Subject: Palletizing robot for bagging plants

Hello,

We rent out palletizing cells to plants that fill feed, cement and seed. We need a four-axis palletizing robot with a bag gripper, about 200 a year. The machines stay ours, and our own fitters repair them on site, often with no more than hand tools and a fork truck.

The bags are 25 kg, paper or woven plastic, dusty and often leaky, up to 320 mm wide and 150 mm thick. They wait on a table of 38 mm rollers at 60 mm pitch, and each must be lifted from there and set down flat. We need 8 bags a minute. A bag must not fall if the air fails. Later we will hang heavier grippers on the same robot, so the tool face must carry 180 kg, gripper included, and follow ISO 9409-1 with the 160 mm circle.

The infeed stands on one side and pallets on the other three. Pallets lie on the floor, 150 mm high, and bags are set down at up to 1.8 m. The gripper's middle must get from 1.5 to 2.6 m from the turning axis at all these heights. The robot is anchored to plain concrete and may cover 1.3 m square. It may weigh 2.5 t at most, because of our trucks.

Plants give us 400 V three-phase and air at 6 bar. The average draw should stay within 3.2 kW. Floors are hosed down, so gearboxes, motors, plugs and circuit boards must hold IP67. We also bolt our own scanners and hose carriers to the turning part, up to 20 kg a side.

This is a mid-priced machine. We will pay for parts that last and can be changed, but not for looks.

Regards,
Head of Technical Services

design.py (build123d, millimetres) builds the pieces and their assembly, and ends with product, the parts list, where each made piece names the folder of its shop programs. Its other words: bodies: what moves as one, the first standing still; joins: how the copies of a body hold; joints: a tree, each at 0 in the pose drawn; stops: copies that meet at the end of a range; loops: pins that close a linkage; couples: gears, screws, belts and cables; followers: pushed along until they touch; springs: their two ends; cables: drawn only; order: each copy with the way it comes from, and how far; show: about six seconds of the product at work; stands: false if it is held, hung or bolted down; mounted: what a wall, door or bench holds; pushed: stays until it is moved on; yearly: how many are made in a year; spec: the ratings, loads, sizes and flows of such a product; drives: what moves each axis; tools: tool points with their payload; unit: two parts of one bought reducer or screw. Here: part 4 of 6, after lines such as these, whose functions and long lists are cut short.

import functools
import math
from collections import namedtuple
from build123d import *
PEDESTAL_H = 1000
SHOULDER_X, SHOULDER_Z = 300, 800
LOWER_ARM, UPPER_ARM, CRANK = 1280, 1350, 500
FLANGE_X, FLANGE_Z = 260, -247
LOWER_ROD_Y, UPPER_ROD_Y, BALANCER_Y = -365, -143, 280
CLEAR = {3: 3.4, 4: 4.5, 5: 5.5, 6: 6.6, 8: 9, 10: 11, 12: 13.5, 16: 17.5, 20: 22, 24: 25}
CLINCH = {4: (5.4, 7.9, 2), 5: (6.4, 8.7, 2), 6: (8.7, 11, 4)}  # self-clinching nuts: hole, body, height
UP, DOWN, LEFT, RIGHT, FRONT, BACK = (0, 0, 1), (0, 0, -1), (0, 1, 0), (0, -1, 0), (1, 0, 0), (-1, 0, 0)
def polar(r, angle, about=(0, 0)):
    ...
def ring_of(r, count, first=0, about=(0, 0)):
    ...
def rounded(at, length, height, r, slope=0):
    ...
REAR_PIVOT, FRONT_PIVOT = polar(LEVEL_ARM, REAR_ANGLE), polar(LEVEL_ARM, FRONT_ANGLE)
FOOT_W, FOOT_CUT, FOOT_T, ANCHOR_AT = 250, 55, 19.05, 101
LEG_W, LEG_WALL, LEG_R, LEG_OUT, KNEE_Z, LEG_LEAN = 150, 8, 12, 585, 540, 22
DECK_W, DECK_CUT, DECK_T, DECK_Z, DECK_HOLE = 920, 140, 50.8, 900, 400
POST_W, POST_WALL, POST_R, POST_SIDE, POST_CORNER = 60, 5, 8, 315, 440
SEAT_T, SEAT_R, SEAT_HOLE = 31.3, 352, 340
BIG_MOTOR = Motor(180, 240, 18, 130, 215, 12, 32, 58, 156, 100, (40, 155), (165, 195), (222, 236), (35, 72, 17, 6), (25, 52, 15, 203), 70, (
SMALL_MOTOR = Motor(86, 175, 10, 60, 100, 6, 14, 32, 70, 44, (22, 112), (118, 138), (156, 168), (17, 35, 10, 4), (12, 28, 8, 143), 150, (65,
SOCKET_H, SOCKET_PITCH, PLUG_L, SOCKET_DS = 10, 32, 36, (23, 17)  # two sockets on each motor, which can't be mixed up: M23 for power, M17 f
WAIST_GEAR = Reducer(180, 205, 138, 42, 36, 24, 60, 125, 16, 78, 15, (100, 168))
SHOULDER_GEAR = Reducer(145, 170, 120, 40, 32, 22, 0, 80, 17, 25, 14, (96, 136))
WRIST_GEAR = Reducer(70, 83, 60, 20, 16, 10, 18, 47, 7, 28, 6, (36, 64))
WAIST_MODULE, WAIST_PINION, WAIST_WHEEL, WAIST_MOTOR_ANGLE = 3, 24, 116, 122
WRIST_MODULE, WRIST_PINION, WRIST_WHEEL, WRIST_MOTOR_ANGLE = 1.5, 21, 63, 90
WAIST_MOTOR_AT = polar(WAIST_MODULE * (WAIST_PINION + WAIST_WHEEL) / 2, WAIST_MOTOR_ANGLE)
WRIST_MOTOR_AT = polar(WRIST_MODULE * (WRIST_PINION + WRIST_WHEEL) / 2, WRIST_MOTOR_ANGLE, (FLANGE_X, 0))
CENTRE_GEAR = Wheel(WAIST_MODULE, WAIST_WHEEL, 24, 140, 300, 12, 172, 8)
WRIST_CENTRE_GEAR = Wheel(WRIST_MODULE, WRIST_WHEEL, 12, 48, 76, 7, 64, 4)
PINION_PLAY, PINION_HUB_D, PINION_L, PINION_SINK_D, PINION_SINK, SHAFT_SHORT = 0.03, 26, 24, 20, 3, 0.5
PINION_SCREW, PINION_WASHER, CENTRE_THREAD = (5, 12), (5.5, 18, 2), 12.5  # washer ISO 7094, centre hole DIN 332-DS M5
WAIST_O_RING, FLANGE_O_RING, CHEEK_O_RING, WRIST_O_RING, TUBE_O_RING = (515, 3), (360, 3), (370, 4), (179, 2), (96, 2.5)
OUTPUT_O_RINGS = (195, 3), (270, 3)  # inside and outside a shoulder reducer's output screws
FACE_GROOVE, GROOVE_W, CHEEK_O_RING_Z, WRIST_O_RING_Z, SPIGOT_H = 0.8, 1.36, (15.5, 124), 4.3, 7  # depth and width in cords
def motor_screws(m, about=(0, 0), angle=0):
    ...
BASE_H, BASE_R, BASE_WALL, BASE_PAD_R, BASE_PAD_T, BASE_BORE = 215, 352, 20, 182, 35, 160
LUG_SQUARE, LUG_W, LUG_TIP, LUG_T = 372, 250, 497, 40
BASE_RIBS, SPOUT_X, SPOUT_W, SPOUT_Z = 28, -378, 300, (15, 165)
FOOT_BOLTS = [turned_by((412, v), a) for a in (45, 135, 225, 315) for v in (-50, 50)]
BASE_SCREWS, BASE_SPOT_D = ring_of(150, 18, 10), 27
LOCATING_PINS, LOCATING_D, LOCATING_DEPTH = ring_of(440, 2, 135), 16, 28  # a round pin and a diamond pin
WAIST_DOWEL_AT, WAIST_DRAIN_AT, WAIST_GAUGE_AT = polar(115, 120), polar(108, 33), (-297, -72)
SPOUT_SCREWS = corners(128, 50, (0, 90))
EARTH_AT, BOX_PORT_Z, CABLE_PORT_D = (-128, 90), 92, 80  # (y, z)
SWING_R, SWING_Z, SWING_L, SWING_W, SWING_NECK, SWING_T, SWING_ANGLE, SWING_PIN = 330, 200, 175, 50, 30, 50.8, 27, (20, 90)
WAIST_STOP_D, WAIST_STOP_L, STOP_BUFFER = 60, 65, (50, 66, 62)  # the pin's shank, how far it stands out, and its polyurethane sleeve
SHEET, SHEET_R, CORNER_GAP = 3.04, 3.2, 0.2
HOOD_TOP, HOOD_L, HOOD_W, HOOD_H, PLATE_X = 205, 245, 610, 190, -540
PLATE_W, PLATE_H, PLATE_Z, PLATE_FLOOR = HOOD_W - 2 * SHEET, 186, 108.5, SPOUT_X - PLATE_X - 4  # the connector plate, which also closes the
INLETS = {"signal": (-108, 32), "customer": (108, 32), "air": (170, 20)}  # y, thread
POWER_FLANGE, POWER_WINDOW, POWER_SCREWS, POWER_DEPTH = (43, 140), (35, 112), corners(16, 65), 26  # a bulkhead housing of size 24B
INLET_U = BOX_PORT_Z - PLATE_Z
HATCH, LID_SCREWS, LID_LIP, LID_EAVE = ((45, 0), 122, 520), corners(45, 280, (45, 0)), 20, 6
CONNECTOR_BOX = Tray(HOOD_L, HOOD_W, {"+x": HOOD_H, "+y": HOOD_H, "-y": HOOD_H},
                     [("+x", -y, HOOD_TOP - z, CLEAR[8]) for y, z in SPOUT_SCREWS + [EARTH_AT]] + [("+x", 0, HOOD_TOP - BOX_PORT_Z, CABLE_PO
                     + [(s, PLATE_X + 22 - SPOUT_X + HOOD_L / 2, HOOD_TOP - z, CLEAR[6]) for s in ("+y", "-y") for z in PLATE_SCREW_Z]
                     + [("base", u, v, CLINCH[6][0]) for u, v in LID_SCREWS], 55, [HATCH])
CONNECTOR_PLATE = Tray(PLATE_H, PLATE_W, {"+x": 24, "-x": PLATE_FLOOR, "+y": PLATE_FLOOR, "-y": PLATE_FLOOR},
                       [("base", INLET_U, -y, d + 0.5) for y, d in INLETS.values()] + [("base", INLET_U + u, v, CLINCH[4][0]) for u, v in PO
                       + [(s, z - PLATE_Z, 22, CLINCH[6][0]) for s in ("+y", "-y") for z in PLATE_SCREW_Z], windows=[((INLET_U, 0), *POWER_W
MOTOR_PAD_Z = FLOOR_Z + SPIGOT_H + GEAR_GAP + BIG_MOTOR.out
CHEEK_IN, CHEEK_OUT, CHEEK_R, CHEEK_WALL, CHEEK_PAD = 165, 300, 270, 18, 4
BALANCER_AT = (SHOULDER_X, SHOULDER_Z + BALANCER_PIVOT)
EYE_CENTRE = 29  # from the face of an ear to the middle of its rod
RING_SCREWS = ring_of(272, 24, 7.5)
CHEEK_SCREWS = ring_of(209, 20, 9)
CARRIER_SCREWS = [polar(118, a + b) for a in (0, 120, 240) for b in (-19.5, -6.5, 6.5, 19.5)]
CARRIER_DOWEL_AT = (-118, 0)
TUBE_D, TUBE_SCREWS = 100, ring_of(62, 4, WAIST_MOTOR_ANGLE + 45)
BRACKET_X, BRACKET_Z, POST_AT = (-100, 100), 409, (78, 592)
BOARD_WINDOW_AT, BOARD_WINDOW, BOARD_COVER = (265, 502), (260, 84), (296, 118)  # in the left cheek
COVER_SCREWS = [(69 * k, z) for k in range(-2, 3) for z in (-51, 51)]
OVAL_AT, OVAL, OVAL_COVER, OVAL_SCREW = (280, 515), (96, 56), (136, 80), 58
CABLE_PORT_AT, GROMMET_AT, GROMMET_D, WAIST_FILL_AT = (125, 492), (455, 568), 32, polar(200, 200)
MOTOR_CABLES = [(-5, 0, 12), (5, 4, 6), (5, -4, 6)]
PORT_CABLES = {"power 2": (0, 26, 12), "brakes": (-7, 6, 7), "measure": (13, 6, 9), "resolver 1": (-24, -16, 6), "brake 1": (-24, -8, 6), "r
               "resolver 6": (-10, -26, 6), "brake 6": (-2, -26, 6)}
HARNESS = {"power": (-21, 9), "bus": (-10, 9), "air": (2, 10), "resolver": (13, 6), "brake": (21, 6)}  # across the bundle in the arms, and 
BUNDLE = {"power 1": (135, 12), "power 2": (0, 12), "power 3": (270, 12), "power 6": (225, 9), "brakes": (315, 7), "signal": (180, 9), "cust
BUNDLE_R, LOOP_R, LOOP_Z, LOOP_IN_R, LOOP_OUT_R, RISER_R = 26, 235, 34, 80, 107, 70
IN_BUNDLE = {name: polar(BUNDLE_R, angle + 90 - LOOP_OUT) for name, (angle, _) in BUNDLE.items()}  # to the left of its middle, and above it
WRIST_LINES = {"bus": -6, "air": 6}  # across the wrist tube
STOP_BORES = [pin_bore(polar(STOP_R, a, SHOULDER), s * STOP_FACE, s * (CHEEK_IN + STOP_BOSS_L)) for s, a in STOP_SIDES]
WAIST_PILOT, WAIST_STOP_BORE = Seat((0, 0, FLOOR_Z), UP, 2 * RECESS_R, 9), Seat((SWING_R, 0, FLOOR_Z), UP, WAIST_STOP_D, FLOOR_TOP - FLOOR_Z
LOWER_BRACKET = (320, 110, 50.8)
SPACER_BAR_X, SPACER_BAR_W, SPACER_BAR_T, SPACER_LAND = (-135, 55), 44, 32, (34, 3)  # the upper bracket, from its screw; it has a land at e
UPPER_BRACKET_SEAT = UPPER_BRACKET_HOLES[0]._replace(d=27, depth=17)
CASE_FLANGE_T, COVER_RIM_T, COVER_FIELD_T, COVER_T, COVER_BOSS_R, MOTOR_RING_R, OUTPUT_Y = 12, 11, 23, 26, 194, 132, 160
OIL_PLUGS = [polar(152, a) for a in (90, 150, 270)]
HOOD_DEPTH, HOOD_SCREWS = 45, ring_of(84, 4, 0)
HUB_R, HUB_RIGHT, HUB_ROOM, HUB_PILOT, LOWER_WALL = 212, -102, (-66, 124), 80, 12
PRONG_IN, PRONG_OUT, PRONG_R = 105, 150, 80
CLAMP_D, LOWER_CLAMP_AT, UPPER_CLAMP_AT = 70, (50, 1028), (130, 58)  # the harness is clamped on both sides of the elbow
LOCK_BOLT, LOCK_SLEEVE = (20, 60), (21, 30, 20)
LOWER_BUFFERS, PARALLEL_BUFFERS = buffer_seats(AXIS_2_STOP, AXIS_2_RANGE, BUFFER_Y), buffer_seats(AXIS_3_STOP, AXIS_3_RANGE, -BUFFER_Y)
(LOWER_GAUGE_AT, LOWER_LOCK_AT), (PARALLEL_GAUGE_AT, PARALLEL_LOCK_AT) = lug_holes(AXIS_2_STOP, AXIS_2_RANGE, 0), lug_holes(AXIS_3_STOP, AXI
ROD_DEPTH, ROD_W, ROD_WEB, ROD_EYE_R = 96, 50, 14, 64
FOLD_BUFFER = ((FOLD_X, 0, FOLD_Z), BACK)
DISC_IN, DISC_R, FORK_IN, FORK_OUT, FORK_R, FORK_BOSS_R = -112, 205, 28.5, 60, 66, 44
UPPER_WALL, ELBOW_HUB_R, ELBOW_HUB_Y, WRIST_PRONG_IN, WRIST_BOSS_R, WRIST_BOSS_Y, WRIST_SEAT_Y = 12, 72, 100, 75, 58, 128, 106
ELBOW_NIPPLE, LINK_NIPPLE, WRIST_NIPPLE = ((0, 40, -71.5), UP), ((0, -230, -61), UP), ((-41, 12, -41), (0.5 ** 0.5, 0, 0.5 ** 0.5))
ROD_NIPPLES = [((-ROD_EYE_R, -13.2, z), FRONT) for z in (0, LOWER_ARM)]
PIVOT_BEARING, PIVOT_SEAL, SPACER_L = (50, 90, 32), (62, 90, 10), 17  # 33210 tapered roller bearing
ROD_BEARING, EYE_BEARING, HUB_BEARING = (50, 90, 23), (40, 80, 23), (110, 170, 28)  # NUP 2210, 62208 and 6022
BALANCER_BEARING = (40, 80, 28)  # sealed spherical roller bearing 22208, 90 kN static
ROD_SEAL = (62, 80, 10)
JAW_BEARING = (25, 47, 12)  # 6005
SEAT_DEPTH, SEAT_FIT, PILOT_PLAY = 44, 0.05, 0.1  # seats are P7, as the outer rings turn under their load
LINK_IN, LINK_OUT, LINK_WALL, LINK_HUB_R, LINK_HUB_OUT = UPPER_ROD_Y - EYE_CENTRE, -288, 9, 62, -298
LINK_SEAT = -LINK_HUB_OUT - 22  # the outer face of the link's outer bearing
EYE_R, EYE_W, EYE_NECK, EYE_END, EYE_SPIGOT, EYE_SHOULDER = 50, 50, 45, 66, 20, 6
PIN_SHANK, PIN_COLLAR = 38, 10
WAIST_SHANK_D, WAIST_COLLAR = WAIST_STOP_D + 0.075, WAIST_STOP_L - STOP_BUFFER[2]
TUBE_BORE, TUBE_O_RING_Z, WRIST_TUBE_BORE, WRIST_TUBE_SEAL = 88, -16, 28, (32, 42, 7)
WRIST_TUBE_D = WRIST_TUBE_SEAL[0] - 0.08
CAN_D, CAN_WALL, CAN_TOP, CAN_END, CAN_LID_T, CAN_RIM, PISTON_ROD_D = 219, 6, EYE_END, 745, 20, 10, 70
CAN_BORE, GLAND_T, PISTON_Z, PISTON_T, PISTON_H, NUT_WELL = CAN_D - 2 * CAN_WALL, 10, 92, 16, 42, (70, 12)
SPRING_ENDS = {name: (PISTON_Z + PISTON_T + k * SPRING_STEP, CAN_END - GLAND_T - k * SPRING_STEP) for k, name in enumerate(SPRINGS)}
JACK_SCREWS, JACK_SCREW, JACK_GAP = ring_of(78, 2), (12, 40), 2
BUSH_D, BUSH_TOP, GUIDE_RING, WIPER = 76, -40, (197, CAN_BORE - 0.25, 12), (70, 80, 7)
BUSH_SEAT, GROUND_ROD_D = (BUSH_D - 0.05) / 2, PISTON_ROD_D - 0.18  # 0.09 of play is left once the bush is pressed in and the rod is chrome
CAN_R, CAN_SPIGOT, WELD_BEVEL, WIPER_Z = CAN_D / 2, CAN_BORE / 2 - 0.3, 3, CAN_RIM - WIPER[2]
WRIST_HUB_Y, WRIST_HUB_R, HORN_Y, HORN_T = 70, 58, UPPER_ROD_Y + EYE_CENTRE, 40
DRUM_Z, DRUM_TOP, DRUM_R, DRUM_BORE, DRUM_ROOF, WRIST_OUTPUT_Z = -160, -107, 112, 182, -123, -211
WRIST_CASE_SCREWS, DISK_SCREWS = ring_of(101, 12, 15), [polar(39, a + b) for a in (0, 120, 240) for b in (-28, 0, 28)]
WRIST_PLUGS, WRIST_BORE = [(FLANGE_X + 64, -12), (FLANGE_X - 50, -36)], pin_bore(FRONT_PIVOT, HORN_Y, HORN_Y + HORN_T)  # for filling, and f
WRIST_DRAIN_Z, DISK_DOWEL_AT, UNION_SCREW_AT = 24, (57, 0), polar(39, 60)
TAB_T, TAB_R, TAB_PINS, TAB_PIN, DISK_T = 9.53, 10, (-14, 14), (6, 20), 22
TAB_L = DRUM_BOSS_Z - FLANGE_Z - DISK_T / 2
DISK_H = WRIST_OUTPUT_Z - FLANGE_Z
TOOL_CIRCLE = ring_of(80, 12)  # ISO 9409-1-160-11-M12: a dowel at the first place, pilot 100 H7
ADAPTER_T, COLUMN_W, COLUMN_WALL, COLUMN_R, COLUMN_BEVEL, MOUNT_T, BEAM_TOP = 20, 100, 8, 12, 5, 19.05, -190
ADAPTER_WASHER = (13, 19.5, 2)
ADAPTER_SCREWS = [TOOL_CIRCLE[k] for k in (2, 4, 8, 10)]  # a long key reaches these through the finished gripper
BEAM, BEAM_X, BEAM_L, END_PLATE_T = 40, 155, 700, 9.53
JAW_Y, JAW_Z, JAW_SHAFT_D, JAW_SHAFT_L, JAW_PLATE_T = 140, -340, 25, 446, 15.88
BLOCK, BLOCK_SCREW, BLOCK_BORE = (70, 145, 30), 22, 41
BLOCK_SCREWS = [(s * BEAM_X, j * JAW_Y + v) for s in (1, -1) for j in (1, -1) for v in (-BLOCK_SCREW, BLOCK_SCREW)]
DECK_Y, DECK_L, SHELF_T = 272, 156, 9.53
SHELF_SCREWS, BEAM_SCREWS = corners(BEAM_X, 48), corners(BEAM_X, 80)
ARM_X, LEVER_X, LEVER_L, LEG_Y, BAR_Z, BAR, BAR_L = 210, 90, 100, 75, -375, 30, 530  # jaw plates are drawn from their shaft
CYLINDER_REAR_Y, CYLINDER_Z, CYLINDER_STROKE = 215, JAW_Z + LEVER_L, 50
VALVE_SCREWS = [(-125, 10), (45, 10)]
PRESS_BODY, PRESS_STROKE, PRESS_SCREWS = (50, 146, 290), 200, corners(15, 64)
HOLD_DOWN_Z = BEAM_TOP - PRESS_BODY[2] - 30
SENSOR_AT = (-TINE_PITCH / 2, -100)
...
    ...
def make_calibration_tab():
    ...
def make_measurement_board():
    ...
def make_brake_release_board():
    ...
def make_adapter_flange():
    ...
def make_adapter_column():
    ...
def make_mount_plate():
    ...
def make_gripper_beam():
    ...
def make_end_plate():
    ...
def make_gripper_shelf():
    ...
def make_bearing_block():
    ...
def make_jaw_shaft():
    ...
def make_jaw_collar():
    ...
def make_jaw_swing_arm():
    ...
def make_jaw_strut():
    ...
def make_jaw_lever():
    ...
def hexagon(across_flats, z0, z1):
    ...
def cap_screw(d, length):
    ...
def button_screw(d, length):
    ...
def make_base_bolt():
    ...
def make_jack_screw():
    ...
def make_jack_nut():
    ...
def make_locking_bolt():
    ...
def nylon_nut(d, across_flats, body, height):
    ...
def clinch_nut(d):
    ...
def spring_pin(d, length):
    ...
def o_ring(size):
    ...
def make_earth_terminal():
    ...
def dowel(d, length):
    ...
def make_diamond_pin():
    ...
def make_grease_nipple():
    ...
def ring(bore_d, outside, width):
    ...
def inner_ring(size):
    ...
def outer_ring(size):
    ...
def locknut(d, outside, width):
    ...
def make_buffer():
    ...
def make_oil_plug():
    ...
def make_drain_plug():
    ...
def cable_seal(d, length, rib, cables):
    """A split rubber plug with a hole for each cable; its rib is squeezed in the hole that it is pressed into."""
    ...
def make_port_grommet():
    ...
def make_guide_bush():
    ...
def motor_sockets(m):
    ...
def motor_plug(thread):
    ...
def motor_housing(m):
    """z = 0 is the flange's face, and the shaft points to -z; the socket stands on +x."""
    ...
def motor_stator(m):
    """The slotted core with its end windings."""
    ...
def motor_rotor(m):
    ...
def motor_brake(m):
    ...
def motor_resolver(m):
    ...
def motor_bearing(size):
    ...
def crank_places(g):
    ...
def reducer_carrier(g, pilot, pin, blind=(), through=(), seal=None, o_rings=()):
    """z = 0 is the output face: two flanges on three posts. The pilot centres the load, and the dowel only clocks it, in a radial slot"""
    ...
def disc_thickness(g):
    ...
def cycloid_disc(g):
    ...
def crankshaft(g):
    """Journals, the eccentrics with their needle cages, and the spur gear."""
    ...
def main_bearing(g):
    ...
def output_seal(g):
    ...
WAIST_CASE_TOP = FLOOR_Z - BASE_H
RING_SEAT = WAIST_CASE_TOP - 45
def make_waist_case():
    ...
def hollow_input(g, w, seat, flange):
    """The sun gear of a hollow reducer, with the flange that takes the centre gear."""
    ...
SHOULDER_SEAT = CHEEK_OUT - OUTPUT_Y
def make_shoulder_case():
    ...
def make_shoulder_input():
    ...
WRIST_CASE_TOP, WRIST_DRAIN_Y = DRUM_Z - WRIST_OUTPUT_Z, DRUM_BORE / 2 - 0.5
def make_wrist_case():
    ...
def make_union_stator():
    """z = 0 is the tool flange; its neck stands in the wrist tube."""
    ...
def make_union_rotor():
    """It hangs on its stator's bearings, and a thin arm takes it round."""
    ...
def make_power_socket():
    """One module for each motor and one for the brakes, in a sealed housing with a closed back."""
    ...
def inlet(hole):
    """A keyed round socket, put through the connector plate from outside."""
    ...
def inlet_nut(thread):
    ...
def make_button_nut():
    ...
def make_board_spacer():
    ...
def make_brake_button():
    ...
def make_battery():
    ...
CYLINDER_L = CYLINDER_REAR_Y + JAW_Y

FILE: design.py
def make_hold_down_cylinder():
    """A guided cylinder, bore 32, hanging from z = 0."""
    with BuildPart() as body:
        join(upright(rounded((0, 0), *PRESS_BODY[:2], 5), -PRESS_BODY[2], 0))
        remove(rod(32, (0, 0, -40), DOWN, PRESS_STROKE + 16), rod(16.1, (0, 0, -40), DOWN, PRESS_BODY[2]), *(rod(20.1, (0, s * 46, -20), DOWN, PRESS_BODY[2]) for s in (1, -1)))
        remove(*(rod(8, (x, y, 0), DOWN, 18) for x, y in PRESS_SCREWS))
    return body.part


def make_hold_down_ram():
    end = HOLD_DOWN_Z - BEAM_TOP + SHEET
    with BuildPart() as ram:
        join(rod(31.9, (0, 0, -40), DOWN, 16), rod(16, (0, 0, -56), DOWN, -end - 70), *(rod(20, (0, s * 46, -24), DOWN, -end - 38) for s in (1, -1)), upright(rounded((0, 0), 46, 124, 5), end, end + 16))
        remove(*(rod(8, (0, y, end), UP, 16) for y in (-25, 25)))
    return ram.part


def make_bag_sensor():
    with BuildPart() as sensor:
        join(rod(18, (0, 0, -20), UP, 64), hexagon(24, -4, 0))
    return sensor.part


def make_valve_block():
    with BuildPart() as manifold:
        join(block((-95, 95), (-38, 38), (0, 30)), rod(22, (70, -38, 15), RIGHT, 30))
        for x in (-48, -16, 16, 48):
            join(block((x - 13, x + 13), (-44, 34), (30, 66)), block((x - 11, x + 11), (34, 62), (34, 78)), *(rod(12, (x, y, 66), UP, 18) for y in (-26, 4)))
        remove(*(rod(CLEAR[6], (s * 85, 0, 0), UP, 30) for s in (1, -1)))
    return manifold.part


def make_signal_module():
    with BuildPart() as module:
        join(block((-60, 60), (-30, 30), (0, 6)), block((-42, 42), (-30, 30), (6, 44)))
        remove(*(rod(CLEAR[5], (s * 50, 0, 0), UP, 6) for s in (1, -1)))
    return module.part


def make_door_lock():  # four screws hold the door, and the lock's cam is left off
    with BuildPart() as lock:
        spin([(0, -16), (9.5, -16), (9.5, 0), (14, 0), (13, 4), (0, 4)])
        remove(block((-5, 5), (-1, 1), (1, 4)))
    return lock.part


# ================================================================ places
ROBOT = Pos(0, 0, PEDESTAL_H)
AT_SHOULDER = ROBOT * Pos(SHOULDER_X, 0, SHOULDER_Z)
AT_ELBOW = AT_SHOULDER * Pos(0, 0, LOWER_ARM)
AT_WRIST = AT_ELBOW * Pos(UPPER_ARM, 0, 0)
AT_FLANGE = AT_WRIST * Pos(FLANGE_X, 0, FLANGE_Z)
SIDES = (1, -1)  # left, right
LEGS = [Rot(0, 0, a) * Pos(LEG_OUT, 0, 0) for a in (45, 135, 225, 315)]
AT_WAIST = ROBOT * Pos(0, 0, BASE_H)
AT_CHEEKS = [AT_SHOULDER * on((0, s * OUTPUT_Y, 0), (0, s, 0)) for s in SIDES]
AT_COVERS = [p * Pos(0, 0, SHOULDER_SEAT + CASE_FLANGE_T) for p in AT_CHEEKS]
SOCKET_DOWN = [Rot(0, 0, s * 90) for s in SIDES]
BIG_MOTORS = [ROBOT * Pos(*WAIST_MOTOR_AT, MOTOR_PAD_Z) * Rot(0, 0, WAIST_MOTOR_ANGLE + 180), *(p * Pos(0, 0, COVER_T) * turn for p, turn in zip(AT_COVERS, SOCKET_DOWN))]
AT_WRIST_MOTOR = AT_WRIST * Pos(*WRIST_MOTOR_AT, DRUM_TOP) * Rot(0, 0, WRIST_MOTOR_ANGLE + 90)
AT_WRIST_GEAR = AT_WRIST * Pos(FLANGE_X, 0, WRIST_OUTPUT_Z)
PLUGS = [p * on(at, FRONT) for p, m in zip([*BIG_MOTORS, AT_WRIST_MOTOR], [BIG_MOTOR] * 3 + [SMALL_MOTOR]) for at in motor_sockets(m)]
WAIST_SEAT, WRIST_SEAT = MOTOR_PAD_Z - BIG_MOTOR.out + 1 - BASE_H, DRUM_TOP - SMALL_MOTOR.out + 1 - WRIST_OUTPUT_Z
WAIST_PHASE, WRIST_PHASE = Rot(0, 0, WAIST_MOTOR_ANGLE + 180 / WAIST_WHEEL), Rot(0, 0, WRIST_MOTOR_ANGLE + 180 / WRIST_WHEEL)
AT_TAB = AT_FLANGE * on((0, HORN_Y, DISK_T / 2), RIGHT)
WRIST_KEY = Rot(0, 0, 90)
AT_WRIST_PINION = AT_WRIST_MOTOR * WRIST_KEY * Pos(0, 0, -SMALL_MOTOR.out)
AT_PINION_WASHER = AT_WRIST_PINION * on((0, 0, PINION_SINK), DOWN)
AT_BOX = ROBOT * on((SPOUT_X - HOOD_L / 2, 0, HOOD_TOP), DOWN)
AT_LID = AT_BOX * Pos(-LID_EAVE / 2 - 1, 0, -SHEET)
AT_PLATE = ROBOT * on((PLATE_X, 0, PLATE_Z), FRONT, UP)
AT_BOARDS = ROBOT * on((BOARD_WINDOW_AT[0], CHEEK_OUT + GASKET_FITTED, BOARD_WINDOW_AT[1]), LEFT)
AT_OVAL = ROBOT * on((OVAL_AT[0], -CHEEK_OUT, OVAL_AT[1]), RIGHT)
AT_EARTH = ROBOT * on((SPOUT_X - SHEET, *EARTH_AT), BACK, RIGHT)
AT_POWER = ROBOT * on((PLATE_X, 0, BOX_PORT_Z), BACK, UP)
AT_SWING = ROBOT * on((-SWING_R, 0, SWING_Z), FRONT, LEFT)
AT_WAIST_STOP = ROBOT * on(WAIST_STOP_BORE.at, DOWN)
DOWEL_DEPTH = 18
AT_BALANCER = AT_ELBOW * on((0, BALANCER_Y, 0), DOWN)
AT_GLAND = AT_BALANCER * Pos(0, 0, CAN_END)
# Rod eyes, from the face of their ear: lower rod below and above, upper rod at the link and at the wrist, balancer below and above.
EARS = [frame * on((x, y - way[1] * EYE_CENTRE, z), way, neck) for frame, (x, z), y, way, neck in [
    (AT_SHOULDER, REAR_PIVOT, LOWER_ROD_Y, RIGHT, UP), (AT_ELBOW, REAR_PIVOT, LOWER_ROD_Y, RIGHT, DOWN), (AT_ELBOW, FRONT_PIVOT, UPPER_ROD_Y, LEFT, FRONT),
    (AT_WRIST, FRONT_PIVOT, UPPER_ROD_Y, RIGHT, BACK), (ROBOT, BALANCER_AT, BALANCER_Y, LEFT, UP), (AT_ELBOW, (0, 0), BALANCER_Y, LEFT, DOWN)]]
FORKS = [frame * Pos(-CRANK, 0, 0) for frame in (AT_SHOULDER, AT_ELBOW)]
HUB_FACES = [*(AT_ELBOW * on((0, s * ELBOW_HUB_Y, 0), (0, s, 0)) for s in SIDES), *(AT_WRIST * on((0, s * WRIST_HUB_Y, 0), (0, s, 0)) for s in SIDES), AT_ELBOW * on((0, LINK_IN, 0), LEFT)]
PIVOT_BEARINGS = [*(p * Pos(0, 0, -SEAT_DEPTH) for p in HUB_FACES), AT_ELBOW * on((0, PIVOT_BEARING[2] - LINK_SEAT, 0), RIGHT)]
SPACERS = [*(p * Pos(0, 0, PIVOT_BEARING[2]) for p in PIVOT_BEARINGS[:5]), PIVOT_BEARINGS[4] * Pos(0, 0, PIVOT_BEARING[2] + SPACER_L), *(p * on((0, s * ROD_BEARING[2] / 2, 0), (0, s, 0)) for p in FORKS for s in SIDES)]
HALVES = [AT_FLANGE * Rot(0, 0, a) for a in (0, 180)]
JAWS = [p * Pos(0, JAW_Y, JAW_Z) for p in HALVES]
BLOCKS = [p * on((s * (BEAM_X - BLOCK[2] / 2), 0, 0), (s, 0, 0), (0, s, 0)) for p in JAWS for s in SIDES]
TINE_BARS = [p * Pos(0, LEG_Y - BAR / 2, BAR_Z + 5) for p in JAWS]
SHELVES = [p * Pos(0, DECK_Y, BEAM_TOP) for p in HALVES]
CYLINDERS = [p * on((LEVER_X, CYLINDER_REAR_Y, CYLINDER_Z), RIGHT) for p in HALVES[::-1]]
CLEVISES = [p * on((0, 0, z), FRONT) for p in CYLINDERS for z in (0, CYLINDER_L)]
AT_CONTROL_BOX = AT_FLANGE * on((0, BOX_BACK, BEAM_TOP + SHELF_T + BOX_H / 2), RIGHT)
AT_DOOR = AT_CONTROL_BOX * on((0, 0, BOX_DEPTH + SHEET + SHEET_R), DOWN, BACK)
AT_VALVES = SHELVES[0] * Pos((VALVE_SCREWS[0][0] + VALVE_SCREWS[1][0]) / 2, VALVE_SCREWS[0][1], SHELF_T)
AT_HOLD_DOWN = AT_FLANGE * Pos(0, 0, HOLD_DOWN_Z)
AT_SENSOR = AT_FLANGE * Pos(*SENSOR_AT, BEAM_TOP)
NIPPLES = [frame * on(at, tuple(-v for v in along), LEFT) for frame, (at, along) in ((AT_ELBOW, ELBOW_NIPPLE), (AT_ELBOW, LINK_NIPPLE), (AT_WRIST, WRIST_NIPPLE), *((FORKS[0], nipple) for nipple in ROD_NIPPLES))]
BUFFERS = [*LOWER_BUFFERS, *PARALLEL_BUFFERS, FOLD_BUFFER]
AT_LOCKS = [AT_SHOULDER * on((x, y, z), (0, -s, 0)) for s, y, (x, z) in ((1, -DISC_IN, LOWER_LOCK_AT), (-1, DISC_IN - 1, PARALLEL_LOCK_AT))]  # on the inner faces of the lugs


def spots(frame, points, z, way=UP):
    return [frame * on((*p, z), way) for p in points]


def jaw_plates(*xs):
    return [p * on((x - JAW_PLATE_T / 2, 0, 0), FRONT, LEFT) for p in JAWS for x in xs]


def flange_screws(frame, tray, d):
    return [frame * on(tray_point(tray, s, u, v), (*polar(1, FLANGE_WAYS[s]), 0)) for s, u, v, hole in tray.holes if s != "base" and d < hole <= d + 1]


def clinch_nuts(frame, tray, d):
    """Inside a flange, or under the base."""
    return [frame * (on((u, v, 0), DOWN) if s == "base" else on(tray_point(tray, s, u, v, SHEET), (*polar(-1, FLANGE_WAYS[s]), 0))) for s, u, v, hole in tray.holes if hole == CLINCH[d][0]]


def in_face(size, z, way):
    """An O-ring on the floor of its face groove."""
    return Pos(0, 0, z + way * (FACE_GROOVE - 0.5) * size[1])


def copies(shape, places):
    return [place * shape for place in places]


def discs(g, *frames):
    return copies(cycloid_disc(g), [p * Pos(0, 0, g.flange + 0.25 + k * (disc_thickness(g) + 0.5)) for p in frames for k in (0, 1)])


def cranks(g, *frames):
    return copies(crankshaft(g), [p * Pos(x, y, 0) for p in frames for x, y in crank_places(g)])


def main_bearings(g, *frames):
    return copies(main_bearing(g), [p * Pos(0, 0, z) for p in frames for z in (g.flange - g.bearing, g.length - g.back)])


def seals(g, *frames):
    return copies(output_seal(g), [p * Pos(0, 0, (g.flange - g.bearing) * 0.6) for p in frames])


if __name__ == "__main__":
    assembly = Compound(children=[
        *copies(make_pedestal_foot(), LEGS),  # Pedestal foot
        *copies(make_lower_leg(), [p * Pos(0, 0, FOOT_T) for p in LEGS]),  # Lower leg
        *copies(make_upper_leg(), [p * Pos(0, 0, KNEE_Z) * Rot(0, -LEG_LEAN, 0) for p in LEGS]),  # Upper leg
        Pos(0, 0, DECK_Z - DECK_T) * make_pedestal_deck(),  # Pedestal deck-1
        *copies(make_pedestal_post(), [Rot(0, 0, a) * Pos(POST_CORNER if a % 90 else POST_SIDE, 0, DECK_Z) for a in range(0, 360, 45)]),  # Pedestal post
        Pos(0, 0, PEDESTAL_H - SEAT_T) * make_pedestal_seat(),  # Pedestal seat-1
        ROBOT * Pos(*LOCATING_PINS[0], -LOCATING_DEPTH) * dowel(LOCATING_D, 50),  # Locating pin-1
        ROBOT * Pos(*LOCATING_PINS[1], -LOCATING_DEPTH) * Rot(0, 0, 135) * make_diamond_pin(),  # Diamond pin-1
        ROBOT * make_base(),  # Base-1
        AT_SWING * Pos(0, 0, -SWING_T / 2) * make_swinging_stop(),  # Swinging stop-1
        AT_SWING * Pos(0, 0, -SWING_PIN[1] / 2) * dowel(*SWING_PIN),  # Swinging stop pin-1
        *copies(dowel(12, 30), [AT_WAIST * Pos(*WAIST_DOWEL_AT, -DOWEL_DEPTH), *(p * Pos(*CARRIER_DOWEL_AT, -DOWEL_DEPTH) for p in AT_CHEEKS)]),  # Output dowel
        *copies(ring(25, 44, 4), spots(ROBOT, FOOT_BOLTS, LUG_T)),  # Base washer
        *copies(make_base_bolt(), spots(ROBOT, FOOT_BOLTS, LUG_T + 4)),  # Base bolt
        *copies(cap_screw(16, 60), spots(ROBOT, BASE_SCREWS, BASE_H - BASE_PAD_T, DOWN)),  # Waist output screw
        AT_BOX * make_connector_box(),  # Connector box-1
        *copies(cap_screw(8, 16), [ROBOT * on((SPOUT_X - SHEET, y, z), BACK) for y, z in SPOUT_SCREWS]),  # Connector box screw

        ROBOT * on((SPOUT_X - SHEET, 0, BOX_PORT_Z), BACK, RIGHT) * cable_seal(CABLE_PORT_D, 16, 1.3, [(-y, z, BUNDLE[name][1]) for name, (y, z) in IN_BUNDLE.items()]),  # Box cable seal-1
        AT_EARTH * make_earth_terminal(),  # Earth terminal-1
        AT_EARTH * Pos(0, 0, 1.5) * cap_screw(8, 16),  # Earth screw-1
        AT_PLATE * make_connector_plate(),  # Connector plate-1
        *copies(clinch_nut(6), clinch_nuts(AT_PLATE, CONNECTOR_PLATE, 6) + spots(SHELVES[0], VALVE_SCREWS, 0, DOWN) + spots(AT_BOX, LID_SCREWS, SHEET)),  # Clinch nut M6
        AT_LID * make_box_lid(),  # Box lid-1
        *copies(button_screw(6, 12), spots(AT_BOX, LID_SCREWS, -SHEET, DOWN)),  # Box lid screw
        *copies(button_screw(6, 12), flange_screws(AT_BOX, CONNECTOR_BOX, 6)),  # Connector plate screw
        AT_POWER * make_power_socket(),  # Power socket-1
        *copies(cap_screw(4, 12), spots(AT_POWER, POWER_SCREWS, 5)),  # Power socket screw
        *copies(inlet(32), [ROBOT * on((PLATE_X, INLETS[k][0], BOX_PORT_Z), BACK) for k in ("signal", "customer")]),  # Signal socket
        ROBOT * on((PLATE_X, INLETS["air"][0], BOX_PORT_Z), BACK) * inlet(20),  # Air inlet-1
        *copies(inlet_nut(32), [AT_PLATE * Pos(INLET_U, -INLETS[k][0], SHEET) for k in ("signal", "customer")]),  # Signal socket nut
        AT_PLATE * Pos(INLET_U, -INLETS["air"][0], SHEET) * inlet_nut(20),  # Air inlet nut-1
        AT_WAIST * make_waist_case(),  # Waist reducer case-1
        AT_WAIST * reducer_carrier(WAIST_GEAR, BASE_BORE, (*WAIST_DOWEL_AT, 12, 14), [*((x, y, 16, 32) for x, y in BASE_SCREWS), (*WAIST_DRAIN_AT, 16, WAIST_GEAR.flange)]),  # Waist reducer carrier-1
        AT_WAIST * WAIST_PHASE * hollow_input(WAIST_GEAR, CENTRE_GEAR, WAIST_SEAT, 16),  # Waist reducer input-1
        *discs(WAIST_GEAR, AT_WAIST),  # Waist cycloid disc
        *cranks(WAIST_GEAR, AT_WAIST),  # Waist crankshaft
        *main_bearings(WAIST_GEAR, AT_WAIST),  # Waist main bearing
        *seals(WAIST_GEAR, AT_WAIST),  # Waist oil seal
        AT_WAIST * in_face(WAIST_O_RING, WAIST_CASE_TOP, -1) * o_ring(WAIST_O_RING),  # Waist O-ring-1
        AT_WAIST * Pos(0, 0, 10) * ring(TUBE_D - PILOT_PLAY, 2 * WAIST_GEAR.hollow, 12),  # Cable tube seal-1
        AT_WAIST * WAIST_PHASE * Pos(0, 0, WAIST_SEAT) * make_centre_gear(),  # Centre gear-1
        *copies(cap_screw(8, 25), spots(AT_WAIST * WAIST_PHASE, ring_of(CENTRE_GEAR.circle / 2, 6), WAIST_SEAT + CENTRE_GEAR.web)),  # Centre gear screw
        *copies(cap_screw(16, 70), spots(AT_WAIST, RING_SCREWS, RING_SEAT, DOWN)),  # Waist ring screw
        ROBOT * make_frame(),  # Frame-1
        ROBOT * Pos(0, 0, MOTOR_PAD_Z) * make_cable_tube(),  # Cable tube-1
        ROBOT * Pos(0, 0, MOTOR_PAD_Z + TUBE_O_RING_Z) * o_ring(TUBE_O_RING),  # Cable tube O-ring-1
        *copies(cap_screw(6, 16), spots(ROBOT, TUBE_SCREWS, MOTOR_PAD_Z + 6)),  # Cable tube screw
        ROBOT * Pos(0, 0, MOTOR_PAD_Z + 6) * cable_seal(TUBE_BORE, 24, 1.5, [(*polar(BUNDLE_R, angle), d) for angle, d in BUNDLE.values()]),  # Cable tube clamp-1
        *copies(make_stop_pin(), [ROBOT * on(seat.at, tuple(-v for v in seat.along)) for seat in STOP_BORES]),  # Stop pin
        AT_WAIST_STOP * make_waist_stop_pin(),  # Waist stop pin-1
        AT_WAIST_STOP * Pos(0, 0, WAIST_COLLAR) * ring(*STOP_BUFFER),  # Stop buffer-1
        *copies(make_lower_bracket(), [ROBOT * Rot(0, 0, a) * Pos(0, CHEEK_OUT, BRACKET_Z - LOWER_BRACKET[2] / 2) for a in (0, 180)]),  # Lower bracket
        *copies(cap_screw(16, 110), [ROBOT * on((x, s * (CHEEK_OUT + LOWER_BRACKET[1] - 22), BRACKET_Z), (0, s, 0)) for s in SIDES for x in BRACKET_X]),  # Lower bracket screw
        *copies(make_upper_bracket(), [ROBOT * on((POST_AT[0], s * CHEEK_OUT, POST_AT[1]), (0, s, 0)) for s in SIDES]),  # Upper bracket
        *copies(cap_screw(16, 40), [ROBOT * on((POST_AT[0], s * (CHEEK_OUT + SPACER_BAR_T - UPPER_BRACKET_SEAT.depth), POST_AT[1]), (0, s, 0)) for s in SIDES]),  # Upper bracket screw
        *copies(motor_housing(BIG_MOTOR), BIG_MOTORS),  # Motor housing
        *copies(motor_stator(BIG_MOTOR), BIG_MOTORS),  # Motor stator
        *copies(motor_rotor(BIG_MOTOR), BIG_MOTORS),  # Motor rotor
        *copies(motor_brake(BIG_MOTOR), BIG_MOTORS),  # Motor brake
        *copies(motor_resolver(BIG_MOTOR), BIG_MOTORS),  # Motor resolver
        *copies(motor_bearing(BIG_MOTOR.bearing), BIG_MOTORS),  # Motor front bearing
        *copies(motor_bearing(BIG_MOTOR.rear_bearing), BIG_MOTORS),  # Motor rear bearing
        *copies(o_ring(BIG_MOTOR.seal), [p * in_face(BIG_MOTOR.seal, 0, 1) for p in BIG_MOTORS]),  # Motor O-ring
        *copies(cap_screw(12, 35), [q for p in BIG_MOTORS for q in spots(p, motor_screws(BIG_MOTOR), BIG_MOTOR.flange)]),  # Motor screw
        *copies(motor_plug(SOCKET_DS[0]), PLUGS[::2]),  # Motor plug
        *copies(motor_plug(SOCKET_DS[1]), PLUGS[1::2]),  # Feedback plug
        BIG_MOTORS[0] * Pos(0, 0, -BIG_MOTOR.out) * make_waist_pinion(),  # Waist pinion-1
        BIG_MOTORS[0] * Pos(0, 0, BIG_MOTOR.length) * make_motor_lid(),  # Motor lid-1
        *copies(cap_screw(5, 12), spots(BIG_MOTORS[0], HOOD_SCREWS, BIG_MOTOR.length + SHEET)),  # Motor lid screw
        *copies(make_motor_hood(), [p * Pos(0, 0, BIG_MOTOR.length) for p in BIG_MOTORS[1:]]),  # Motor hood
        *copies(cap_screw(5, 55), [q for p in BIG_MOTORS[1:] for q in spots(p, HOOD_SCREWS, BIG_MOTOR.length + HOOD_DEPTH)]),  # Motor hood screw
        *copies(make_shoulder_case(), AT_CHEEKS),  # Shoulder reducer case
        *copies(reducer_carrier(SHOULDER_GEAR, HUB_PILOT, (*CARRIER_DOWEL_AT, 12, 14), through=CARRIER_SCREWS, o_rings=OUTPUT_O_RINGS), AT_CHEEKS),  # Shoulder reducer carrier
        *copies(make_shoulder_input(), [p * turn for p, turn in zip(AT_CHEEKS, SOCKET_DOWN)]),  # Shoulder reducer input
        *discs(SHOULDER_GEAR, *AT_CHEEKS),  # Shoulder cycloid disc
        *cranks(SHOULDER_GEAR, *AT_CHEEKS),  # Shoulder crankshaft
        *main_bearings(SHOULDER_GEAR, *AT_CHEEKS),  # Shoulder main bearing
        *seals(SHOULDER_GEAR, *AT_CHEEKS),  # Shoulder oil seal
        *copies(o_ring(CHEEK_O_RING), [p * Pos(0, 0, z) for p in AT_CHEEKS for z in CHEEK_O_RING_Z]),  # Cheek O-ring
        *copies(o_ring(FLANGE_O_RING), [p * in_face(FLANGE_O_RING, 0, -1) for p in AT_COVERS]),  # Motor flange O-ring
        *copies(o_ring(OUTPUT_O_RINGS[0]), [p * in_face(OUTPUT_O_RINGS[0], 0, 1) for p in AT_CHEEKS]),  # Inner output O-ring
        *copies(o_ring(OUTPUT_O_RINGS[1]), [p * in_face(OUTPUT_O_RINGS[1], 0, 1) for p in AT_CHEEKS]),  # Outer output O-ring
        *copies(cap_screw(16, 150), [q for p in AT_CHEEKS for q in spots(p, CARRIER_SCREWS, SHOULDER_GEAR.length)]),  # Shoulder output screw
        *copies(make_motor_flange(), AT_COVERS),  # Motor flange
        *copies(cap_screw(12, 45), [q for p in AT_COVERS for q in spots(p, CHEEK_SCREWS, COVER_RIM_T)]),  # Motor flange screw
        *copies(make_oil_plug(), [q for p in AT_COVERS for q in spots(p, OIL_PLUGS, COVER_FIELD_T)] + [ROBOT * Pos(*WAIST_FILL_AT, MOTOR_PAD_Z), *spots(AT_WRIST, WRIST_PLUGS, DRUM_TOP), AT_WAIST * on((*WAIST_DRAIN_AT, 0), DOWN)]),  # Oil plug
        AT_BOARDS * Pos(0, 0, -GASKET_FITTED) * make_cover_gasket(),  # Cover gasket-1
        AT_BOARDS * make_board_cover(),  # Board cover-1
        *copies(button_screw(5, 12), spots(AT_BOARDS, COVER_SCREWS, SHEET) + spots(AT_OVAL, [(-OVAL_SCREW, 0), (OVAL_SCREW, 0)], SHEET)),  # Cover screw
        *copies(make_board_spacer(), spots(AT_BOARDS, STANDOFFS, -STANDOFF)),  # Board spacer
        *copies(button_screw(3, 8), spots(AT_BOARDS, STANDOFFS + BATTERY_SCREWS, SHEET) + spots(AT_BOARDS, STANDOFFS, -STANDOFF - BOARD_T, DOWN)),  # Board screw
        AT_BOARDS * on((*MEASURE_AT, -STANDOFF), DOWN) * make_measurement_board(),  # Measurement board-1
        AT_BOARDS * on((*BRAKE_AT, -STANDOFF), DOWN) * make_brake_release_board(),  # Brake release board-1
        AT_BOARDS * on((*MEASURE_AT, 0), DOWN) * make_battery(),  # Battery pack-1
        *copies(make_brake_button(), spots(AT_BOARDS, BUTTONS, 0)),  # Brake release button
        *copies(make_button_nut(), spots(AT_BOARDS, BUTTONS, SHEET)),  # Button nut
        AT_BOARDS * Pos(0, 0, SHEET) * make_button_guard(),  # Button guard-1
        *copies(button_screw(4, 10), spots(AT_BOARDS, GUARD_SCREWS, 0, DOWN)),  # Button guard screw
        AT_OVAL * make_oval_cover(),  # Oval cover-1
        *copies(cable_seal(GROMMET_D, 10, 1.3, MOTOR_CABLES), [ROBOT * on((GROMMET_AT[0], CHEEK_OUT, GROMMET_AT[1]), LEFT), AT_OVAL * on((0, 0, SHEET), UP, BACK)]),  # Motor cable seal
        ROBOT * on((CABLE_PORT_AT[0], CHEEK_IN, CABLE_PORT_AT[1]), RIGHT) * cable_seal(CABLE_PORT_D, 16, 3.2, PORT_CABLES.values()),  # Port seal-1
        ROBOT * on((CABLE_PORT_AT[0], -CHEEK_IN, CABLE_PORT_AT[1]), LEFT) * make_port_grommet(),  # Port grommet-1
        *copies(cable_seal(CLAMP_D, 20, 1.2, [(0, y, d) for y, d in HARNESS.values()]), [AT_SHOULDER * Pos(LOWER_CLAMP_AT[0], 0, LOWER_CLAMP_AT[1]), AT_ELBOW * on((UPPER_CLAMP_AT[0], 0, UPPER_CLAMP_AT[1]), DOWN, BACK)]),  # Harness clamp
        AT_SHOULDER * make_lower_arm(),  # Lower arm-1
        AT_SHOULDER * make_parallel_arm(),  # Parallel arm-1
        AT_SHOULDER * on((0, HUB_RIGHT + HUB_BEARING[2], 0), LEFT) * make_hub_shoulder_ring(),  # Hub shoulder ring-1
        AT_SHOULDER * on((0, HUB_RIGHT, 0), LEFT) * inner_ring(HUB_BEARING),  # Hub bearing inner ring-1
        AT_SHOULDER * on((0, HUB_RIGHT, 0), LEFT) * outer_ring(HUB_BEARING),  # Hub bearing outer ring-1
        *copies(make_buffer(), [AT_SHOULDER * on(at, way, LEFT) for at, way in BUFFERS]),  # Buffer
        *copies(ring(*LOCK_SLEEVE), AT_LOCKS),  # Locking sleeve
        *copies(make_locking_bolt(), [p * Pos(0, 0, LOCK_SLEEVE[2]) for p in AT_LOCKS]),  # Locking bolt
        FORKS[0] * make_parallel_rod(),  # Parallel rod-1
        *copies(inner_ring(ROD_BEARING), [p * on((0, -ROD_BEARING[2] / 2, 0), LEFT) for p in FORKS]),  # Rod bearing inner ring
        *copies(outer_ring(ROD_BEARING), [p * on((0, -ROD_BEARING[2] / 2, 0), LEFT) for p in FORKS]),  # Rod bearing outer ring
        *copies(ring(*ROD_SEAL), [p * on((0, ROD_W / 2, 0), RIGHT) for p in FORKS]),  # Rod seal
        *copies(make_rod_pin(), [p * on((0, FORK_OUT, 0), RIGHT) for p in FORKS]),  # Rod pin
        AT_ELBOW * make_upper_arm(),  # Upper arm-1
        AT_ELBOW * on((0, PRONG_OUT, 0), RIGHT) * make_elbow_shaft(),  # Elbow shaft-1
        *copies(make_shoulder_ring(), [p * on((0, 0, 0), DOWN) for p in PIVOT_BEARINGS] + [p * on((0, ROD_BEARING[2] / 2, 0), LEFT) for p in FORKS]),  # Shoulder ring
        *copies(inner_ring(PIVOT_BEARING), PIVOT_BEARINGS),  # Pivot bearing inner ring
        *copies(outer_ring(PIVOT_BEARING), PIVOT_BEARINGS),  # Pivot bearing outer ring
        *copies(ring(*PIVOT_SEAL), [p * Pos(0, 0, -PIVOT_SEAL[2]) for p in HUB_FACES] + [p * on((0, -ROD_W / 2, 0), LEFT) for p in FORKS]),  # Pivot seal
        *copies(make_pivot_spacer(), SPACERS),  # Pivot spacer
        PIVOT_BEARINGS[1] * on((0, 0, 0), DOWN) * make_elbow_sleeve(),  # Elbow sleeve-1
        PIVOT_BEARINGS[3] * on((0, 0, 0), DOWN) * make_wrist_sleeve(),  # Wrist sleeve-1
        PIVOT_BEARINGS[4] * on((0, 0, 0), DOWN) * make_link_sleeve(),  # Link sleeve-1
        *copies(locknut(50, 70, 11), [*(p * on((0, -FORK_OUT, 0), RIGHT) for p in FORKS), AT_ELBOW * on((0, -LINK_SEAT, 0), RIGHT), AT_WRIST * on((0, -WRIST_SEAT_Y, 0), RIGHT)]),  # Pivot locknut
        *copies(make_pivot_cap(), [AT_ELBOW * on((0, LINK_HUB_OUT, 0), RIGHT), *(AT_WRIST * on((0, s * WRIST_BOSS_Y, 0), (0, s, 0)) for s in SIDES)]),  # Pivot cap
        *copies(make_grease_nipple(), NIPPLES),  # Grease nipple
        AT_ELBOW * make_triangular_link(),  # Triangular link-1
        *copies(make_eye_pin(), EARS[:4]),  # Eye pin
        EARS[4] * make_balancer_pin(),  # Balancer pin-1
        *copies(make_rod_eye(), [p * Pos(0, 0, EYE_CENTRE) for p in EARS]),  # Rod eye
        *copies(inner_ring(EYE_BEARING), [p * Pos(0, 0, PIN_COLLAR) for p in EARS[:4]]),  # Eye bearing inner ring
        *copies(outer_ring(EYE_BEARING), [p * Pos(0, 0, PIN_COLLAR) for p in EARS[:4]]),  # Eye bearing outer ring
        *copies(inner_ring(BALANCER_BEARING), [p * Pos(0, 0, PIN_COLLAR) for p in EARS[4:]]),  # Balancer bearing inner ring
        *copies(outer_ring(BALANCER_BEARING), [p * Pos(0, 0, PIN_COLLAR) for p in EARS[4:]]),  # Balancer bearing outer ring
        *copies(locknut(40, 58, 9), [*(p * Pos(0, 0, PIN_COLLAR + size[2]) for p, size in zip(EARS, [EYE_BEARING] * 4 + [BALANCER_BEARING] * 2)), AT_BALANCER * on((0, 0, PISTON_Z + NUT_WELL[1]), DOWN)]),  # Eye locknut
        *copies(make_eye_cap(), [p * Pos(0, 0, EYE_CENTRE + EYE_W / 2) for p in EARS]),  # Eye cap
        EARS[0] * on((0, 0, EYE_CENTRE), FRONT) * make_lower_levelling_rod(),  # Lower levelling rod-1
        EARS[2] * on((0, 0, EYE_CENTRE), FRONT) * make_upper_levelling_rod(),  # Upper levelling rod-1
        AT_BALANCER * Pos(0, 0, CAN_TOP) * make_balancer_lid(),  # Balancer lid-1
        AT_BALANCER * Pos(0, 0, CAN_TOP + CAN_RIM) * make_balancer_can(),  # Balancer can-1
        AT_GLAND * make_balancer_gland(),  # Balancer gland-1
        AT_GLAND * make_guide_bush(),  # Guide bush-1
        AT_GLAND * Pos(0, 0, WIPER_Z) * ring(GROUND_ROD_D, *WIPER[1:]),  # Rod wiper-1
        *copies(make_jack_screw(), spots(AT_BALANCER, JACK_SCREWS, PISTON_Z - JACK_GAP - JACK_SCREW[1], DOWN)),  # Jack screw
        *copies(make_jack_nut(), spots(AT_BALANCER, JACK_SCREWS, CAN_TOP, DOWN)),  # Jack nut
        AT_BALANCER * make_piston_rod(),  # Piston rod-1
        AT_BALANCER * Pos(0, 0, PISTON_Z) * make_balancer_piston(),  # Balancer piston-1
        AT_BALANCER * Pos(0, 0, PISTON_Z) * make_piston_guide_band(),  # Piston guide band-1
        AT_BALANCER * Pos(0, 0, SPRING_ENDS["Outer spring"][0]) * make_outer_spring(),  # Outer spring-1
        AT_BALANCER * Pos(0, 0, SPRING_ENDS["Middle spring"][0]) * make_middle_spring(),  # Middle spring-1
        AT_BALANCER * Pos(0, 0, SPRING_ENDS["Inner spring"][0]) * make_inner_spring(),  # Inner spring-1
        AT_WRIST * make_wrist_housing(),  # Wrist housing-1
        AT_TAB * make_calibration_tab(),  # Calibration tab-1
        *copies(spring_pin(*TAB_PIN), [AT_TAB * Pos(x, TAB_L, TAB_T - TAB_PIN[1]) for x in TAB_PINS]),  # Tab pin
        AT_TAB * Pos(0, TAB_L, TAB_T) * cap_screw(8, 20),  # Tab screw-1
        *copies(make_cone_washer(), [AT_WRIST * on((0, s * WRIST_SEAT_Y, 0), (0, -s, 0)) for s in SIDES]),  # Cone washer
        AT_WRIST * on((0, WRIST_SEAT_Y, 0), RIGHT) * make_wrist_shaft(),  # Wrist shaft-1
        AT_WRIST * Pos(FLANGE_X, 0, DRUM_TOP) * make_wrist_tube(),  # Wrist tube-1
        AT_WRIST * Pos(FLANGE_X, 0, DRUM_TOP + 3) * cable_seal(WRIST_TUBE_BORE, 10, 0.8, [(0, y, HARNESS[name][1]) for name, y in WRIST_LINES.items()]),  # Wrist tube clamp-1
        AT_WRIST_MOTOR * motor_housing(SMALL_MOTOR),  # Wrist motor housing-1
        AT_WRIST_MOTOR * motor_stator(SMALL_MOTOR),  # Wrist motor stator-1
        AT_WRIST_MOTOR * WRIST_KEY * motor_rotor(SMALL_MOTOR),  # Wrist motor rotor-1
        AT_WRIST_MOTOR * motor_brake(SMALL_MOTOR),  # Wrist motor brake-1
        AT_WRIST_MOTOR * motor_resolver(SMALL_MOTOR),  # Wrist motor resolver-1
        AT_WRIST_MOTOR * motor_bearing(SMALL_MOTOR.bearing),  # Wrist motor front bearing-1
        AT_WRIST_MOTOR * motor_bearing(SMALL_MOTOR.rear_bearing),  # Wrist motor rear bearing-1
        AT_WRIST_MOTOR * in_face(SMALL_MOTOR.seal, 0, 1) * o_ring(SMALL_MOTOR.seal),  # Wrist motor O-ring-1
        *copies(cap_screw(6, 20), spots(AT_WRIST_MOTOR, motor_screws(SMALL_MOTOR), SMALL_MOTOR.flange)),  # Wrist motor screw
        AT_WRIST_PINION * make_wrist_pinion(),  # Wrist pinion-1
        AT_PINION_WASHER * ring(*PINION_WASHER),  # Pinion washer-1
        AT_PINION_WASHER * Pos(0, 0, PINION_WASHER[2]) * button_screw(*PINION_SCREW),  # Pinion screw with thread lock-1
        AT_WRIST_GEAR * make_wrist_case(),  # Wrist reducer case-1
        AT_WRIST_GEAR * reducer_carrier(WRIST_GEAR, 48, (*DISK_DOWEL_AT, 8, 10), [(x, y, 10, WRIST_GEAR.flange) for x, y in DISK_SCREWS], seal=WRIST_TUBE_SEAL),  # Wrist reducer carrier-1
        AT_WRIST_GEAR * WRIST_PHASE * hollow_input(WRIST_GEAR, WRIST_CENTRE_GEAR, WRIST_SEAT, 5),  # Wrist reducer input-1
        *discs(WRIST_GEAR, AT_WRIST_GEAR),  # Wrist cycloid disc
        *cranks(WRIST_GEAR, AT_WRIST_GEAR),  # Wrist crankshaft
        *main_bearings(WRIST_GEAR, AT_WRIST_GEAR),  # Wrist main bearing
        *seals(WRIST_GEAR, AT_WRIST_GEAR),  # Wrist oil seal
        AT_WRIST_GEAR * Pos(0, 0, WRIST_CASE_TOP + WRIST_O_RING_Z) * o_ring(WRIST_O_RING),  # Wrist O-ring-1
        AT_WRIST_GEAR * on((0, WRIST_DRAIN_Y, WRIST_DRAIN_Z), LEFT) * make_drain_plug(),  # Wrist drain plug-1
        AT_WRIST_GEAR * Pos(0, 0, -3) * ring(WRIST_TUBE_D, *WRIST_TUBE_SEAL[1:]),  # Wrist tube seal-1
        AT_WRIST_GEAR * WRIST_PHASE * Pos(0, 0, WRIST_SEAT) * make_wrist_gear(),  # Wrist gear-1
        *copies(cap_screw(4, 12), spots(AT_WRIST_GEAR * WRIST_PHASE, ring_of(WRIST_CENTRE_GEAR.circle / 2, 6), WRIST_SEAT + WRIST_CENTRE_GEAR.web)),  # Wrist gear screw
        *copies(cap_screw(8, 35), spots(AT_WRIST_GEAR, WRIST_CASE_SCREWS, WRIST_CASE_TOP - 20, DOWN)),  # Wrist case screw
        AT_FLANGE * make_turning_disk(),  # Turning disk-1
        *copies(cap_screw(10, 35), spots(AT_FLANGE, DISK_SCREWS, 18, DOWN)),  # Turning disk screw
        AT_FLANGE * Pos(*DISK_DOWEL_AT, DISK_H - 12) * dowel(8, 20),  # Turning disk dowel-1
        AT_FLANGE * make_union_stator(),  # Rotary union stator-1
        AT_FLANGE * make_union_rotor(),  # Rotary union rotor-1
        AT_FLANGE * on((*UNION_SCREW_AT, 16.5), DOWN) * cap_screw(5, 10),  # Rotary union screw-1
        AT_FLANGE * make_adapter_flange(),  # Adapter flange-1

        AT_FLANGE * Pos(*TOOL_CIRCLE[0], -18) * dowel(12, 30),  # Adapter dowel-1
        *copies(ring(*ADAPTER_WASHER), spots(AT_FLANGE, ADAPTER_SCREWS, -ADAPTER_T, DOWN)),  # Adapter washer
        *copies(cap_screw(12, 40), spots(AT_FLANGE, ADAPTER_SCREWS, -ADAPTER_T - ADAPTER_WASHER[2], DOWN)),  # Adapter screw
        AT_FLANGE * Pos(0, 0, BEAM_TOP + MOUNT_T) * make_adapter_column(),  # Adapter column-1
        AT_FLANGE * Pos(0, 0, BEAM_TOP) * make_mount_plate(),  # Mount plate-1
        *copies(make_gripper_beam(), [AT_FLANGE * on((s * BEAM_X, 0, BEAM_TOP - BEAM / 2), LEFT) for s in SIDES]),  # Gripper beam
        *copies(cap_screw(8, 80), spots(AT_FLANGE, BEAM_SCREWS, BEAM_TOP + MOUNT_T)),  # Beam screw
        *copies(ring(8.4, 16, 1.6), spots(AT_FLANGE, BEAM_SCREWS, BEAM_TOP - BEAM, DOWN)),  # Beam washer
        *copies(nylon_nut(8, 13, 6.8, 9.2), spots(AT_FLANGE, BEAM_SCREWS, BEAM_TOP - BEAM - 1.6, DOWN)),  # Beam nut
        *copies(make_end_plate(), [p * on((0, BEAM_L / 2, BEAM_TOP - BEAM / 2), LEFT) for p in HALVES]),  # End plate
        *copies(cap_screw(8, 25), [p * on((s * BEAM_X, BEAM_L / 2 + END_PLATE_T, BEAM_TOP - BEAM / 2), LEFT) for p in HALVES for s in SIDES]),  # End plate screw
        *copies(make_gripper_shelf(), SHELVES),  # Gripper shelf
        *copies(ring(8.4, 16, 1.6), [q for p in SHELVES for q in spots(p, SHELF_SCREWS, -BEAM, DOWN)]),  # Shelf washer
        *copies(cap_screw(8, 65), [q for p in SHELVES for q in spots(p, SHELF_SCREWS, -BEAM - 1.6, DOWN)]),  # Shelf screw
        *copies(nylon_nut(8, 13, 6.8, 9.2), [q for p, z in zip(SHELVES, (0, SHEET)) for q in spots(p, SHELF_SCREWS, SHELF_T + z)]),  # Shelf nut
        *copies(make_bearing_block(), BLOCKS),  # Bearing block
        *copies(cap_screw(8, 80), spots(AT_FLANGE, BLOCK_SCREWS, BEAM_TOP + MOUNT_T)),  # Bearing block screw
        *copies(ring(JAW_BEARING[0], 32, JAW_BEARING[2]), [p * Pos(0, 0, BLOCK[2] - JAW_BEARING[2]) for p in BLOCKS]),  # Jaw bearing inner ring
        *copies(ring(32.6, *JAW_BEARING[1:]), [p * Pos(0, 0, BLOCK[2] - JAW_BEARING[2]) for p in BLOCKS]),  # Jaw bearing outer ring
        *copies(make_jaw_collar(), [p * Pos(0, 0, BLOCK[2]) for p in BLOCKS]),  # Jaw collar
        *copies(make_jaw_shaft(), [p * on((0, 0, 0), FRONT, LEFT) for p in JAWS]),  # Jaw shaft
        *copies(make_jaw_swing_arm(), jaw_plates(ARM_X, -ARM_X)),  # Jaw swing arm
        *copies(make_jaw_strut(), jaw_plates(LEVER_X)),  # Jaw strut
        *copies(make_jaw_lever(), jaw_plates(-LEVER_X)),  # Jaw lever
